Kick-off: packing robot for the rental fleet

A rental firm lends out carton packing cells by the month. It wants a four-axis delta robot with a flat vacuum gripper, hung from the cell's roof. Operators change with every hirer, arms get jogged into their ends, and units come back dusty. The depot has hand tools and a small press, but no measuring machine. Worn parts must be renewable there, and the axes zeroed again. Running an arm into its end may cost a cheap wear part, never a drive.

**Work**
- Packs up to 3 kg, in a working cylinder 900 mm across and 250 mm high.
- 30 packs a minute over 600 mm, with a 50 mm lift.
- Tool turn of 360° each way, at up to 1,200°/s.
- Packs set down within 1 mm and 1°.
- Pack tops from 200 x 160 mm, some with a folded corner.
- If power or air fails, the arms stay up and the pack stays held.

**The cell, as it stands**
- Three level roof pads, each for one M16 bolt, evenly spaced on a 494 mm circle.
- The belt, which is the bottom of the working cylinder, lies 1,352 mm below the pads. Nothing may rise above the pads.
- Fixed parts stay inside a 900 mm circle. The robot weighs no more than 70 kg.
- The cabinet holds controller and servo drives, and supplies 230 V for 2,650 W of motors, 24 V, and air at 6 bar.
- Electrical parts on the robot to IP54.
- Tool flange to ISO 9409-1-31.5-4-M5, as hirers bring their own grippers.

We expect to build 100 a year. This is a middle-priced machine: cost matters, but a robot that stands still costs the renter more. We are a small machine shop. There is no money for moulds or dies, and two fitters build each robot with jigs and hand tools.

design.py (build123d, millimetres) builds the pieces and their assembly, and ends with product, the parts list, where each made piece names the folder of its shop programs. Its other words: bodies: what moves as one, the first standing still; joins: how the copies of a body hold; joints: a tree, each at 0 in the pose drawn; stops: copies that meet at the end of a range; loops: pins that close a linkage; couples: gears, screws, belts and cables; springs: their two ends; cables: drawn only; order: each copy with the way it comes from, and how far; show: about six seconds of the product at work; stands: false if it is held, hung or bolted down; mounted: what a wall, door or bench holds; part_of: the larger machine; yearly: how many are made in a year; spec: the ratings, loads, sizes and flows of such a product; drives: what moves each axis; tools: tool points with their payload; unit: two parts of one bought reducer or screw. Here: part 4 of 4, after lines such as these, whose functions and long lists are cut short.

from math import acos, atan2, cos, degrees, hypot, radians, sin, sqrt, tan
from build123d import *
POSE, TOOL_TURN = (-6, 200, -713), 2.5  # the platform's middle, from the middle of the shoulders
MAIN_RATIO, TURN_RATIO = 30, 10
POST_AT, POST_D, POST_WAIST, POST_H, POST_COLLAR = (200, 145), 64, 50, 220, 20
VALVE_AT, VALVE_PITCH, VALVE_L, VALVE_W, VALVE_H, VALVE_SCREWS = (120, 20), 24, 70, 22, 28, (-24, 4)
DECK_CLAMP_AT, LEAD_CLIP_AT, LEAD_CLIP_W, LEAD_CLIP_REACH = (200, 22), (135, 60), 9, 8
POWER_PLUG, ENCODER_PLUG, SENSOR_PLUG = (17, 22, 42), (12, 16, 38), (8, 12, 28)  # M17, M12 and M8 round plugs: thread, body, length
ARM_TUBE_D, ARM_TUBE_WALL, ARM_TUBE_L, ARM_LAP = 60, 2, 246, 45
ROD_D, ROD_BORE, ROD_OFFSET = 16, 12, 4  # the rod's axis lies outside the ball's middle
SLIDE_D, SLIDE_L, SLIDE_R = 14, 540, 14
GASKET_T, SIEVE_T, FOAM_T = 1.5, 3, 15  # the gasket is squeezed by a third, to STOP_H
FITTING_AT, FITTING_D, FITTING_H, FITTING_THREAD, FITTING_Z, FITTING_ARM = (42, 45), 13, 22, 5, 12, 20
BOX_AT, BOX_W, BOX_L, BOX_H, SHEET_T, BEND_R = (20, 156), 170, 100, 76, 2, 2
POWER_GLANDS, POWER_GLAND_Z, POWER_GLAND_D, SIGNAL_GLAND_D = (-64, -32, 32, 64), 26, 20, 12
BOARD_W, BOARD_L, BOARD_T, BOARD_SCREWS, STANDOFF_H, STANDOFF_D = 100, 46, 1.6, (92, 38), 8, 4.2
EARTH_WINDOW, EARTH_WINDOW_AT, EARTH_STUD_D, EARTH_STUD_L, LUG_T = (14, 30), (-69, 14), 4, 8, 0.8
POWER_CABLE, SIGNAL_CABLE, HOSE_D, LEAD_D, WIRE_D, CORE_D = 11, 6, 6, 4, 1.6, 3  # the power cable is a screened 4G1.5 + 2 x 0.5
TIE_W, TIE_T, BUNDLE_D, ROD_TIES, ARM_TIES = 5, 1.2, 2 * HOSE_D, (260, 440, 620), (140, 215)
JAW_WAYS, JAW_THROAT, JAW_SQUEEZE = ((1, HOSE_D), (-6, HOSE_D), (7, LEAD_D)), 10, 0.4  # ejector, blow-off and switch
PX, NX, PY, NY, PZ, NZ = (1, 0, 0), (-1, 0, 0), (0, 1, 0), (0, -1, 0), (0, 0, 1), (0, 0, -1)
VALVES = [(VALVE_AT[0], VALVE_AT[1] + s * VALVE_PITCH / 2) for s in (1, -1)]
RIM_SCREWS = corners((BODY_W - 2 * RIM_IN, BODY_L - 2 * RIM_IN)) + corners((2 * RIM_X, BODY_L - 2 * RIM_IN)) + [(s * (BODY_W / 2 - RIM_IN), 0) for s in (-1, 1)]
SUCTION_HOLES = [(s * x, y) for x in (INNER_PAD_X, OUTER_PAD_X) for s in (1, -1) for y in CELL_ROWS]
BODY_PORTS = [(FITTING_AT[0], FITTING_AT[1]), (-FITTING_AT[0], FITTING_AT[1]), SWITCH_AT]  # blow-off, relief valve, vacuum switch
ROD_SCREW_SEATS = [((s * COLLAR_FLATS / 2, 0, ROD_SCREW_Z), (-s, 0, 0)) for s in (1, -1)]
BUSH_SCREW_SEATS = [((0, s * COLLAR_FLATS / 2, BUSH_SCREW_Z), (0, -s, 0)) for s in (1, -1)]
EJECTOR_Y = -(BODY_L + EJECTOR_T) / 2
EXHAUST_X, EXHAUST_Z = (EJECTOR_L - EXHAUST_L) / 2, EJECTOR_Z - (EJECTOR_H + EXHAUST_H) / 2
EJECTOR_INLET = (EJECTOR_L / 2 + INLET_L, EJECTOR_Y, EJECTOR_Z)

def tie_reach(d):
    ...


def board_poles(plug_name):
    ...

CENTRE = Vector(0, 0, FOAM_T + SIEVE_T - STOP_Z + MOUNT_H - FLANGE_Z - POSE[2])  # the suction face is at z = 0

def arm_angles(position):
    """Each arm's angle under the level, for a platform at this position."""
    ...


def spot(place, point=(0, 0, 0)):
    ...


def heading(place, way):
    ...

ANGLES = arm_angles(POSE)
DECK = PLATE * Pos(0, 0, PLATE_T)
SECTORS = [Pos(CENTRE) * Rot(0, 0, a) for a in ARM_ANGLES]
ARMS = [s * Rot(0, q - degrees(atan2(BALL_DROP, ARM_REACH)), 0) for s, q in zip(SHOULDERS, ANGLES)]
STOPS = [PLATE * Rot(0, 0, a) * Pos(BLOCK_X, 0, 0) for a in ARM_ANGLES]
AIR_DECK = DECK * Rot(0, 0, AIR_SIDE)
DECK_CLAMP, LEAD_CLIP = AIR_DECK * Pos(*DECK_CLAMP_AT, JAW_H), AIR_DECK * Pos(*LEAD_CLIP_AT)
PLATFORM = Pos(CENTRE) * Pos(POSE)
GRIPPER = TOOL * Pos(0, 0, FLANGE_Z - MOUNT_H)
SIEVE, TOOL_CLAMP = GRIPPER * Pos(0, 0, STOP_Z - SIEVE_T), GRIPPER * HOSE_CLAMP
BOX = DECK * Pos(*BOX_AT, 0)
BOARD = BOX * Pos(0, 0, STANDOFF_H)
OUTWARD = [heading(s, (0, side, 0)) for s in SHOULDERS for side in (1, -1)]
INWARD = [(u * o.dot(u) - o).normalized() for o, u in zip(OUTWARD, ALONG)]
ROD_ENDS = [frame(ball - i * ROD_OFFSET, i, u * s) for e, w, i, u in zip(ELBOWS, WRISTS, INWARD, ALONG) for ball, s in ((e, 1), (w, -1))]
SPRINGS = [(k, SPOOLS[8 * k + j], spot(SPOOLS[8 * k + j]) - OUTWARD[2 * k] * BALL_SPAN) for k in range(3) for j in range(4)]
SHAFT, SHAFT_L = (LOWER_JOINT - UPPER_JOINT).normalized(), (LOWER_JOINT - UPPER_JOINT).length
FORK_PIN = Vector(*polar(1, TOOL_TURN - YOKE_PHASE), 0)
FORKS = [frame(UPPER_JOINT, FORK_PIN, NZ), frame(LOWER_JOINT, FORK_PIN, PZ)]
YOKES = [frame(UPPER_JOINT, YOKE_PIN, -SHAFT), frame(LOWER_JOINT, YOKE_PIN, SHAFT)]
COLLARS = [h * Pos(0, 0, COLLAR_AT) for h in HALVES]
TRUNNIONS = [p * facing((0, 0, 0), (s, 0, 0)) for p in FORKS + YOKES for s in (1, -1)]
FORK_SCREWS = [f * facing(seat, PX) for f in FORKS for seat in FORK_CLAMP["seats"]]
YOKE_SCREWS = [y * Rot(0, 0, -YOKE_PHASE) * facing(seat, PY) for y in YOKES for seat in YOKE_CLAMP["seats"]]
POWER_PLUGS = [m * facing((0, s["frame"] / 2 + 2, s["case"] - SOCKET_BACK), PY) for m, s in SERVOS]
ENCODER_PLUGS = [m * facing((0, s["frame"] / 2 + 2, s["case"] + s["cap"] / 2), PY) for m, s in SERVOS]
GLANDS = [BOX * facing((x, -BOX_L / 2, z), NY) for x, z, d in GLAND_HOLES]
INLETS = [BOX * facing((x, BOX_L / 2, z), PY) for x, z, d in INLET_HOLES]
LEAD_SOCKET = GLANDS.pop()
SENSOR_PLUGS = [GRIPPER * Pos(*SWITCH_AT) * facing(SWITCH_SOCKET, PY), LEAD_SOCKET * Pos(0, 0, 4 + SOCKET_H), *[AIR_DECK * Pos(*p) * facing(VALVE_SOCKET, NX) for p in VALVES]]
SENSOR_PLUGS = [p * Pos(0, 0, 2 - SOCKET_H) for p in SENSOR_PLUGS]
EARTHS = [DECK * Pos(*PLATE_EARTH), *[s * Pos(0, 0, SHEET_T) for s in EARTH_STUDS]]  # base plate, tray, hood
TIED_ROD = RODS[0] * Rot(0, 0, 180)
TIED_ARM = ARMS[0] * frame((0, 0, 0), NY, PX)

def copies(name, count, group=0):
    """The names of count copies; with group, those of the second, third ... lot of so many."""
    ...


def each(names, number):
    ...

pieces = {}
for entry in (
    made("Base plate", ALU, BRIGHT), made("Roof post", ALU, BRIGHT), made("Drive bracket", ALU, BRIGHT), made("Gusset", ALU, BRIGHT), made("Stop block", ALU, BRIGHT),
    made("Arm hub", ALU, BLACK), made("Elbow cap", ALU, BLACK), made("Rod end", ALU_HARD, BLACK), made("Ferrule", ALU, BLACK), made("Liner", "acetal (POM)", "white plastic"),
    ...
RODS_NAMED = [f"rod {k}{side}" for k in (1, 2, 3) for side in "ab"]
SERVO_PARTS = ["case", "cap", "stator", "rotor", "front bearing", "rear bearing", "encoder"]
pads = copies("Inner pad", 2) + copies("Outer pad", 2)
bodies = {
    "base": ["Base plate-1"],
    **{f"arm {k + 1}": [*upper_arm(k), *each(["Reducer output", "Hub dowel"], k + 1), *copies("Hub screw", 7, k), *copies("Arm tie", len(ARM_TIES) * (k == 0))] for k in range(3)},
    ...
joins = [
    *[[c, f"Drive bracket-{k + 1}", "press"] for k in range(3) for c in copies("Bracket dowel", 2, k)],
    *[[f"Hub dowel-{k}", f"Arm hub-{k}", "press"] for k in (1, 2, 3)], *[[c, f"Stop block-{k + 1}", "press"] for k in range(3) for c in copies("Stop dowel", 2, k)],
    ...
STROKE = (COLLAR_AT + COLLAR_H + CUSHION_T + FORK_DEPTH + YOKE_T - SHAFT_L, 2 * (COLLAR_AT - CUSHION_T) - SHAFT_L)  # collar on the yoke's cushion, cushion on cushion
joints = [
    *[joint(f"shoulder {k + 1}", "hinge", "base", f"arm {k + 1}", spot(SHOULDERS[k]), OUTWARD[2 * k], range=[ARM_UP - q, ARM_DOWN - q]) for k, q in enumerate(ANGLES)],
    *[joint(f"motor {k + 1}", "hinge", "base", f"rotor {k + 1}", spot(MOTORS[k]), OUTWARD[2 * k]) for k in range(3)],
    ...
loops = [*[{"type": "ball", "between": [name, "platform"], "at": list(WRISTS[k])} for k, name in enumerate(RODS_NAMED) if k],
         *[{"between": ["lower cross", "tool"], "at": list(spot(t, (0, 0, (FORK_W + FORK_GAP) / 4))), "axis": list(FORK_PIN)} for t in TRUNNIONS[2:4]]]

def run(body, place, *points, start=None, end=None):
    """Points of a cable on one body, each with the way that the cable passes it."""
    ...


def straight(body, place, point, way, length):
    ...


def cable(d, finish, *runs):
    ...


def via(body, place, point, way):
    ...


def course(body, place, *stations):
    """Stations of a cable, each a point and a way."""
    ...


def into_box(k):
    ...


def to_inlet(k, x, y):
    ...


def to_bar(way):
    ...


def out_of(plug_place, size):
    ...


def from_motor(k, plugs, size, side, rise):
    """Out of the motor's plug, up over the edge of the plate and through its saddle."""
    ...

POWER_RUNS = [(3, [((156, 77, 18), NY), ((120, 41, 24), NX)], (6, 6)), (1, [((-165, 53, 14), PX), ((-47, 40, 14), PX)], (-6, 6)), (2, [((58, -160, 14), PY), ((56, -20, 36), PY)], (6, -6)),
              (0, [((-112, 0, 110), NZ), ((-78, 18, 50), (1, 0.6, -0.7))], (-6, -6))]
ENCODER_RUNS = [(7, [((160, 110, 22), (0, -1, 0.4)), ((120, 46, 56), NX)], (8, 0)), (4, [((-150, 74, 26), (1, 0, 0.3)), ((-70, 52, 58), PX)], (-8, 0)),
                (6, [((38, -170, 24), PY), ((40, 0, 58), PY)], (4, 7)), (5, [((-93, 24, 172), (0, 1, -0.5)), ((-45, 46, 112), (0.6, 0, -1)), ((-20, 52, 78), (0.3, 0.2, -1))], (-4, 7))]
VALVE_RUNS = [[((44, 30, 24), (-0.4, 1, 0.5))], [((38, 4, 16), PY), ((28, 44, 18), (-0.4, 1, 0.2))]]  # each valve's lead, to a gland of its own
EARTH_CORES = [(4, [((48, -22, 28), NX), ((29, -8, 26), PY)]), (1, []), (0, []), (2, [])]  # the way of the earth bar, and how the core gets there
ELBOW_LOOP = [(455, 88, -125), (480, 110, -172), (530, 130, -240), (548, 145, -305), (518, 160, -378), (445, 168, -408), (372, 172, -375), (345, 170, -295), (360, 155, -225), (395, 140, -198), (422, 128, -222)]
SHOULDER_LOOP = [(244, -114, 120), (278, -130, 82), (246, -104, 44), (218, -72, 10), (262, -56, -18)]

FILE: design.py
# From the platform's middle. The loop is 590 long; a whole turn of the tool either way takes 535, round the bearing cover.
WRIST_LOOP = [(168, 22, 84), (212, 24, 36), (256, 8, -4), (268, -46, -22), (254, -132, -20), (212, -170, -18), (166, -132, -22), (126, -72, -28)]
IN_TIES = ((0, -HOSE_D / 2), (0, HOSE_D / 2), (-LEAD_D, 0))  # the two hoses and the lead, from the middle of a tie's loop


def in_jaws(body, place, k, way):
    return straight(body, place, (-way[0] * JAW_THROAT / 2, JAW_WAYS[k][0], 0), way, JAW_THROAT)


def abreast(stations, k):
    """Line k of the three that run side by side toward the gripper, as they will lie in its jaws."""
    return [[body, list(Vector(p) + Vector(way).cross(Vector(PZ)).normalized() * JAW_WAYS[k][0]), way] for body, p, way in stations]


def hose_run(k):
    """Where hose k lies in the clamps and ties, from the base down to the gripper."""
    arm, rod = ((tie_reach(d) + IN_TIES[k][0], IN_TIES[k][1]) for d in (ARM_TUBE_D, ROD_D))
    shift, loop = Vector(-4, 7, -4) * k, [Vector(p) + heading(DECK_CLAMP, PY) * JAW_WAYS[k][0] for p in SHOULDER_LOOP]
    return (in_jaws("base", DECK_CLAMP, k, PX)
            + run("base", SECTORS[0], *loop, start=(1, -0.5, -0.3))[:2] + run("arm 1", SECTORS[0], *loop, end=(1, 0.1, -0.3))[2:]
            + straight("arm 1", TIED_ARM, (*arm, ARM_TIES[0] - 8), PZ, ARM_TIES[1] - ARM_TIES[0] + 16)
            + via("arm 1", ARMS[0], (270 - 7 * k, 0, -48), (0, 1, -0.3))
            + run("rod 1a", Pos(CENTRE), *[Vector(p) + shift for p in ELBOW_LOOP], start=(0.3, 0.5, -1), end=(0, 0, -1))
            + straight("rod 1a", TIED_ROD, (*rod, ROD_TIES[0] - 8), PZ, ROD_TIES[-1] - ROD_TIES[0] + 12)
            + abreast(run("platform", PLATFORM, *WRIST_LOOP, start=(0.3, 0, -1)), k)
            + in_jaws("tool", TOOL_CLAMP, k, NX))


# The bonding wires of base plate, tray and hood: the way of the earth bar, and how they get there. The hood's has slack to lay the hood aside.
EARTH_PATHS = [(5, [((-58, 33, 14), (1, 0, 0.5))]), (3, [((-58, -2, 16), (1, 0.2, 0.6))]), (6, [((-46, -32, 69), PX), ((48, -28, 69), PX), ((66, -12, 66), PY), ((48, 6, 62), NX), ((24, 18, 40), NZ)])]
ORANGE, GREEN, BLUE, DARK, EARTH_GREEN = "#d9701c rubber", "#2f7d3b rubber", "#1747a8 plastic", "black rubber", "#9db82a plastic"
WIRE_COLOURS = [f"{colour} plastic" for colour in ("red", "blue", "brown", "white", "grey", "black")]


def motor_cables(k):
    """Behind its gland, which takes the screen, a power cable opens into its three phases and its earth core."""
    (gland_k, way, pin_at), (signal_k, signal_way, signal_at), (bar_way, core_way) = POWER_RUNS[k], ENCODER_RUNS[k], EARTH_CORES[k]
    power = from_motor(k, POWER_PLUGS, POWER_PLUG, -1, (176, 243, 12)) if k < 3 else out_of(POWER_PLUGS[k], POWER_PLUG)
    signal = from_motor(k, ENCODER_PLUGS, ENCODER_PLUG, 1, (192, 262, 24)) if k < 3 else out_of(ENCODER_PLUGS[k], ENCODER_PLUG)
    behind = [straight("base", BOX, (POWER_GLANDS[gland_k], 10 - BOX_L / 2, POWER_GLAND_Z + z), PY, 2) for z in (2, -4)]
    return [cable(POWER_CABLE, ORANGE, power, course("base", DECK, *way), into_box(gland_k)), cable(2.2 * CORE_D, DARK, behind[0], to_inlet(0, *pin_at)),
            cable(CORE_D, EARTH_GREEN, behind[1], course("base", BOX, *core_way), to_bar(bar_way)),
            cable(SIGNAL_CABLE, GREEN, signal, course("base", DECK, *signal_way), into_box(signal_k), to_inlet(1, *signal_at))]


def wires(plug_name, *ends):
    """The wires from a plug on the board, up and over to their ends."""
    return [cable(WIRE_D, colour, straight("base", BOARD, (*pole, BOARD_T), PZ, 8), end) for pole, colour, end in zip(board_poles(plug_name), WIRE_COLOURS, ends)]


def brake_pair(plug_name, k):
    """The brake's two cores leave the power cable of motor k behind its gland."""
    return wires(plug_name, *[straight("base", GLANDS[POWER_RUNS[k][0]], (side, 0, -12), PZ, 2) for side in (-4.5, 4.5)])


def into_plug(body, k):
    return straight(body, SENSOR_PLUGS[k], (0, 0, SENSOR_PLUG[2]), NZ, 11)


# Supply rails, all from the cell's cabinet, which holds their breakers:
#   230 V three-phase from four servo drives (3 x 4.8 A, 14 A peak; 2.8 A, 8.5 A peak): power connector, 12 poles > 1.5 mm2 cores > power plugs 1 to 4.
#   Earth: power connector, pole 13 > earth bar. Its other seven ways take one conductor each: four motors, base plate, tray and hood.
#   24 V: signal connector > poles 1 and 2 of the board's six-pole plug J1 > its 2 A fuse. The stop relay, in series with the drives' brake outputs, joins poles 3 and 4.
#     The stop button makes the drives brake on their ramp (category 1); then the relay opens, and cuts their torque when the brakes have closed.
#     For service, the button on J2 frees the brakes only while the cabinet's key switch, which also cuts the drives, joins poles 5 and 6. The arms sink onto cushions and buffers.
#   Brakes 1 to 3 (24 V 0.42 A each): board J3 to J5 > the 0.5 mm2 brake pair of power cables 1 to 3. A 33 V suppressor behind each coil's diode lets it close in its catalogue time.
#     Cabinet, button and brakes have plugs of three different series, so none fits another's socket; the three brake sockets are in parallel.
#   5 V and serial data, from each drive: signal connector > encoder plugs 1 to 4.
#   24 V outputs and input of the cell's PLC: signal connector > sensor plugs of the two valves (0.1 A each), and by the lead socket that of the vacuum switch.
#   Air, 6 bar, down from the cell's roof: vacuum valve > ejector; solenoid valve > blow-off throttle.
#     Without 24 V the first is open and the second shut, so the load is held; without air the ejector's flap keeps the vacuum in the body.
cables = [
    *[c for k in range(4) for c in motor_cables(k)],
    cable(HOSE_D, BLUE, straight("base", AIR_DECK * Pos(*VALVES[0]), (VALVE_L / 2, 0, VALVE_H / 2), PX, 10), hose_run(0),
          course("tool", GRIPPER, ((47, -10, 43), PY), ((74, 18, 42), (1, 0, -0.2)), ((104, -10, 24), (0.2, -1, -0.4)), ((110, -56, -1), NY)), straight("tool", GRIPPER, Vector(EJECTOR_INLET) + Vector(4, 0, 0), NX, 16)),
    cable(HOSE_D, BLUE, straight("base", AIR_DECK * Pos(*VALVES[1]), (VALVE_L / 2, 0, VALVE_H / 2), PX, 10), hose_run(1),
          course("tool", GRIPPER, ((40, -12, 42), PY), ((46, 66, 33), (0.2, 1, -0.2)), ((75, 97, 24), (1, 0, -0.3)), ((101, 72, 15), NY)), straight("tool", GRIPPER * Pos(*BODY_PORTS[0]), (FITTING_ARM + 12, 0, FITTING_Z), NX, 25)),
    cable(LEAD_D, DARK, straight("base", SENSOR_PLUGS[1], (0, 0, SENSOR_PLUG[2] - 11), PZ, 11), via("base", DECK, (84, 16, 46), (1, -0.8, -0.7)),
          straight("base", LEAD_CLIP, (-LEAD_CLIP_W, -LEAD_CLIP_REACH, LEAD_D / 2 + TIE_T), PX, 2 * LEAD_CLIP_W), hose_run(2),
          course("tool", GRIPPER, ((54, -10, 41), PY), ((50, 18, 35), (0, 1, -0.4)), ((65, 35, 27), (1, 0, -0.4)), ((79, 19, 18), (-0.2, -1, -0.4))), into_plug("tool", 0)),
    cable(LEAD_D, DARK, straight("base", INLETS[1], (-4, -7, -3), NZ, 10), straight("base", LEAD_SOCKET, (0, 0, -12), PZ, 9)),
    *[cable(LEAD_D, DARK, out_of(SENSOR_PLUGS[2 + k], SENSOR_PLUG), course("base", DECK, *way), into_box(8 + k), to_inlet(1, 4 * k, -7)) for k, way in enumerate(VALVE_RUNS)],
    *[cable(HOSE_D, BLUE, straight("base", AIR_DECK * Pos(*p), (VALVE_L / 4 + 3, 0, VALVE_H - 2), PZ, POST_H - VALVE_H)) for p in VALVES],
    cable(CORE_D, EARTH_GREEN, straight("base", INLETS[0], (0, 0, -3), NZ, 10), via("base", BOX, (30, 22, 36), (-0.3, 0, -1)), to_bar(7)),
    *[cable(CORE_D, EARTH_GREEN, straight("base", lug, (0, 10, LUG_T + CORE_D / 2), PY, 4), course("base", BOX, *path), to_bar(way)) for lug, (way, path) in zip(EARTHS, EARTH_PATHS)],
    *wires("J1", *[to_inlet(1, x, y) for y in (1, -1, -3) for x in (-1, 1)]),
    *wires("J2", *[straight("base", INLETS[2], (x, 0, -29), PZ, 4) for x in (-3, 3)]),
    *brake_pair("J3", 0), *brake_pair("J4", 1), *brake_pair("J5", 2),
]


# ---------------------------------------------------------------- order of assembly
def put(names, way=PZ, travel=60, **more):
    return {"put": [names] if isinstance(names, str) else list(names), "from": list(way), "travel": travel, **more}


def first(name):
    return {"put": [name]}


def built_aside(name, steps, way, travel):
    return [{"group": name, "steps": steps}, put("@" + name, way, travel)]


def drive_steps(k):
    n, way = k + 1, OUTWARD[2 * k]
    stop = [first(f"Stop block-{n}"), put(copies("Stop dowel", 2, k), PZ, 20), put(f"Buffer-{2 * k + 1}", heading(STOPS[k], PX), 20), put(f"Buffer-{2 * k + 2}", NZ, 20)]
    bracket = [first(f"Drive bracket-{n}"), put(copies("Bracket dowel", 2, k), PZ, 20), put(copies("Gusset", 2, k), way, 20), put(copies("Gusset side screw", 4, k), -way, 40),
               put(each(["Reducer housing", "Reducer output", "Reducer input", "Reducer output bearing", "Reducer lip seal"], n), way, 100), put(copies("Reducer screw", 8, k), way, 30),
               put(each([f"Servo {part}" for part in SERVO_PARTS + ["brake"]], n), way, 50), put(copies("Servo screw", 4, k), way, 30), put(f"Clamp screw-{n}", NZ, 50), put(f"Reducer plug-{n}", NZ, 10)]
    return [*built_aside(f"stop {n}", stop, NZ, 20), put(copies("Stop screw", 4, k), NZ, 70),
            *built_aside(f"drive {n}", bracket, NZ, 60), put(copies("Bracket screw", 3, k) + copies("Gusset top screw", 4, k))]


def arm_steps(k):
    n, way, along = k + 1, OUTWARD[2 * k], heading(ARMS[k], PX)
    arm = [first(f"Arm hub-{n}"), put(f"Hub dowel-{n}", way, 20), put(f"Arm tube-{n}", along), put(f"Elbow cap-{n}", along), put(copies("Arm pin", 2, k), -way, 10),
           put(f"Ball stud-{2 * k + 1}", way, 20), put(f"Ball stud-{2 * k + 2}", -way, 20)]
    return [*built_aside(f"upper arm {n}", arm, -way, 20), put(copies("Hub screw", 7, k), -way, 75)]


def rod_steps(k):
    steps = [first(f"Rod tube-{k + 1}")]
    for j in (2 * k, 2 * k + 1):
        end = ROD_ENDS[j]
        steps += [put(f"Ferrule-{j + 1}", heading(end, NZ), 20), put(f"Rod end-{j + 1}", heading(end, NZ), 50),
                  put(f"Liner-{j + 1}", heading(end, PX), 15), put(f"Spring pin-{j + 1}", heading(end, PY), 40),
                  put(f"Spool-{2 * j + 1}", heading(end, PY), 12), put(f"Spool-{2 * j + 2}", heading(end, NY), 12), put(copies("Spool clip", 2, j), heading(end, NX), 8)]
    return built_aside(f"forearm {k + 1}", steps, -INWARD[k], 15)


def sideways(name, numbers, places, travel=25):
    """Copies that each go in along their own axis."""
    return [put(f"{name}-{k + 1}", heading(places[k], PZ), travel) for k in numbers]


def trunnion_steps(numbers, side):
    """The thrust rings slide in from the side. Each pin is pressed home through its ear and its ring; its seal, its cup and the cup's keeper follow."""
    return [put([f"Thrust ring-{k + 1}" for k in numbers], side, 30),
            *[step for name in ("Cross pin", "Cross seal", "Needle bearing", "Keeper screw") for step in sideways(name, numbers, TRUNNIONS)]]


def joint_steps(k):
    """One universal joint, pressed together on the bench, then pushed onto its two rods and clamped."""
    out = heading(YOKES[k], PZ)
    steps = [first(f"Fork-{k + 1}"), put(f"Cross-{k + 1}", heading(FORKS[k], PZ), 30), *trunnion_steps((2 * k, 2 * k + 1), heading(FORKS[k], PY)),
             put(f"Yoke-{k + 1}", -out, 30), *trunnion_steps((2 * k + 4, 2 * k + 5), heading(YOKES[k], PY)), put(f"Cushion-{k + 3}", -out, 10)]
    return [*built_aside(f"universal joint {k + 1}", steps, out, 30), put(copies("Yoke screw", 2, k), heading(YOKE_SCREWS[2 * k], PZ), 45)]


def collar_steps(k):
    """One half of the telescope: a collar with its bushes, its cushion and its two rods."""
    way = heading(COLLARS[k], NZ)
    return [first(f"Collar-{k + 1}"), put(copies("Slide bush", 2, k), way, 30), put(f"Cushion-{k + 1}", way, 10), put(copies("Slide rod", 2, k), way, 40),
            *[put(f"{name}-{2 * k + j + 1}", heading(COLLARS[k], -Vector(inward)), 10) for name, seats in (("Bush screw", BUSH_SCREW_SEATS), ("Rod screw", ROD_SCREW_SEATS)) for j, (seat, inward) in enumerate(seats)]]


telescope_steps = [*collar_steps(0), *built_aside("lower half", collar_steps(1), -SHAFT, SLIDE_L), *joint_steps(0), *joint_steps(1)]
platform_steps = [
    first("Platform-1"), *[put(each(["Spindle bearing outer", "Spindle bearing inner"], k), NZ, 30) for k in (1, 2)], put("Bearing cover-1", NZ, 10), put(copies("Cover screw", 3), NZ, 25),
    put("Spindle-1", NZ), put("Spindle nut-1", PZ, 30), put("Key-2", FORK_PIN, 3), *[put(f"Ball stud-{k + 7}", OUTWARD[k], 16) for k in range(6)]]
mount_steps = [first("Gripper mount-1"), put("Flange dowel-1", PZ, 10)]
hose_arm_steps = [first("Hose arm-1"), put(copies("Hose arm insert", 2), PZ, 10), put("Hose clip-1", PZ, 10), put(copies("Hose clip screw", 2), PZ, 15)]
FRONT, RIGHT = heading(GRIPPER, NY), heading(GRIPPER, PX)
gripper_steps = [
    first("Gripper body-1"), put("Gasket-1", NZ, 10), put("Suction plate-1", NZ, 10), put(copies("Plate screw", len(RIM_SCREWS)), NZ, 15), put(pads, NZ, 20),
    put("Ejector O-ring-1", FRONT, 10), put(["Ejector-1", "Ejector inlet-1"], FRONT, 20), put(copies("Ejector screw", 2), FRONT, 35),
    put("Ejector cap-1", -RIGHT, 20), put(copies("Ejector cap screw", 4), -RIGHT, 25),
    put("Ejector exhaust-1", NZ, 10), put(copies("Exhaust screw", 2), NZ, 30), put("Ejector silencer-1", -RIGHT, 12),
    put(each(["Blow-off fitting", "Relief valve", "Vacuum switch"], 1), PZ, 10)]
box_steps = [
    first("Box tray-1"), put(copies("Box end", 2), PZ, 80), put(copies("Standoff", 4) + ["Earth stud-1"], NZ, 12), put("Earth lug-2", PZ, 80), put("Earth nut-1", PZ, 80), put("Brake board-1", PZ, 80), put(copies("Board screw", 4), PZ, 80),
    put(copies("Power gland", 4) + copies("Signal gland", 4) + copies("Lead gland", 2) + ["Lead socket-1"], NY, 15), put(copies("Power gland nut", 4) + copies("Signal gland nut", 7), PY, 10),
    put(["Power connector-1", "Signal connector-1"], PY, 15), put(copies("Connector nut", 2), NY, 12), put("Brake release button-1", PY, 30), put("Button nut-1", NY, 25)]
hood_steps = [first("Box hood-1"), put("Earth stud-2", PZ, 12), put("Earth lug-3", NZ, 12), put("Earth nut-2", NZ, 12), put("Box seal-1", NZ, 80)]
order = [
    first("Base plate-1"), put(copies("Roof post", 3), PZ, 20), put(copies("Post screw", 3), NZ),
    put(each(["Turn reducer housing", "Turn reducer output", "Turn reducer input"], 1)), put(copies("Turn reducer screw", 4), NZ),
    put(each([f"Turn servo {part}" for part in SERVO_PARTS], 1)), put(copies("Turn servo screw", 4), PZ, 30), put("Turn clamp screw-1", NY, 40), put("Turn reducer plug-1", NY, 10),
    put("Shaft spacer-1", NZ, 40), put("Key-1", FORK_PIN, 3),
    *[step for k in range(3) for step in drive_steps(k)], *[step for k in range(3) for step in arm_steps(k)],
    *built_aside("telescope", telescope_steps, NZ, 30), *sideways("Fork screw", [0], FORK_SCREWS, 40), *built_aside("wrist", platform_steps, NZ, 30), *sideways("Fork screw", [1], FORK_SCREWS, 40),
    *[step for k in range(6) for step in rod_steps(k)], {"put": copies("Spring", 12), "in_place": "opened"},  # stretched and slipped over the spools' lips
    *built_aside("mount", mount_steps, NZ, 20), put(copies("Flange screw", 4), NZ, 45), *built_aside("gripper", gripper_steps, NZ, 30), put(copies("Mount screw", 4), PZ, 20),
    *built_aside("hose arm", hose_arm_steps, RIGHT, 40), put(copies("Hose arm screw", 2), RIGHT, 15),
    put("Floor seal-1", PZ, 10), *built_aside("connector box", box_steps, PZ, 20), put("Earth lug-1", PZ, 10), put("Earth screw-1", PZ, 10), put(copies("Tray screw", 4), PZ, 12),
    put("Earth bar-1", PZ, 4), put(copies("Earth bar screw", 2), PZ, 22), put(["Vacuum valve-1", "Solenoid valve-1"] + copies("Cable saddle", 3), PZ, 30), put(copies("Valve screw", 4) + copies("Saddle screw", 3), PZ, 40),
    *sideways("Power plug", range(4), POWER_PLUGS), *sideways("Encoder plug", range(4), ENCODER_PLUGS), *sideways("Sensor plug", range(2), SENSOR_PLUGS),
    {"put": copies("Sensor plug", 2, 1), "path": [list(heading(AIR_DECK, NX) * 10), [0, 0, 40]]},
    put(["Hose clip-2", "Lead clip-1"], PZ, 10), put("Hose clip-3", PZ, 10), put(copies("Deck clamp screw", 2) + ["Lead clip screw-1"], PZ, 25),
    *built_aside("hood", hood_steps, PZ, 90), put(copies("Hood screw", 4), PZ, 20),
    {"put": copies("Rod tie", len(ROD_TIES)) + copies("Arm tie", len(ARM_TIES)), "in_place": "tied"},
]


def go(position, turn, seconds):
    return {"move": {**{f"shoulder {k + 1}": round(q - ANGLES[k], 1) for k, q in enumerate(arm_angles(position))}, "axis 4": turn}, "seconds": seconds}


product = {
    "name": "Four-axis delta packing robot",
    "yearly": 100,
    "part_of": "carton packing cell",
    "stands": False,
    "mounted": copies("Roof post", 3),
    "pieces": pieces,
    "bodies": bodies,
    "joins": joins,
    "joints": joints,
    "loops": loops,
    "stops": [{"joint": "telescope", "at": STROKE[0], "between": ["Collar-1", "Cushion-4"]}, {"joint": "telescope", "at": STROKE[1], "between": ["Cushion-1", "Cushion-2"]}],
    "couples": [*[{"follows": f"motor {k}", "drive": f"shoulder {k}", "ratio": MAIN_RATIO, "between": each(["Reducer input", "Reducer output"], k), "unit": True} for k in (1, 2, 3)],
                {"follows": "motor 4", "drive": "axis 4", "ratio": TURN_RATIO, "between": ["Turn reducer input-1", "Turn reducer output-1"], "unit": True}],
    "springs": [{"copy": f"Spring-{n + 1}", "from": [RODS_NAMED[2 * k], list(spot(near))], "to": [RODS_NAMED[2 * k + 1], list(far)]} for n, (k, near, far) in enumerate(SPRINGS)],
    # Shoulders: 2.39 and 7.16 N m x 30 x 0.92. Axis 4: 1.27 N m x 10 x 0.95, its peak held to 16 by the drive.
    "drives": [*[{"joint": f"shoulder {k}", "by": each(["Servo stator", "Servo rotor"], k), "rated": 65, "peak": 190, "speed": 480, "brake": True} for k in (1, 2, 3)],
               {"joint": "axis 4", "by": ["Turn servo stator-1", "Turn servo rotor-1"], "rated": 12, "peak": 16, "speed": 1200, "brake": False}],
    "tools": [{"on": "Suction plate-1", "at": list(spot(SIEVE, (0, 0, -FOAM_T))), "payload_kg": 3}],
    "cables": cables,
    "order": order,
    "show": [go((0, 330, -850), -60, 0.6), go((0, 300, -680), -60, 0.4), go((-250, -280, -660), 90, 0.8), go((-250, -280, -860), 90, 0.5), go((-200, -200, -640), 90, 0.4),
             go((120, 320, -700), 30, 0.7), go((120, 330, -850), 30, 0.4), go((330, -150, -640), -90, 0.8), go((360, -220, -860), -90, 0.5), go(POSE, 0, 0.9)],
    "spec": {"grams": 55000,
             "volts": 230, "watts": 2650, "ip": 54, "mates": [["Spindle-1", "PCD 31.5"], ["Roof post-1", "M16"]],
             "flows": [{"of": "air", "bar": 0.8, "bore": 0.9, "in": list(spot(SIEVE, (*SUCTION_HOLES[0], -FOAM_T / 2))), "out": list(spot(GRIPPER, (0, EJECTOR_Y, EXHAUST_Z)))}]},
}
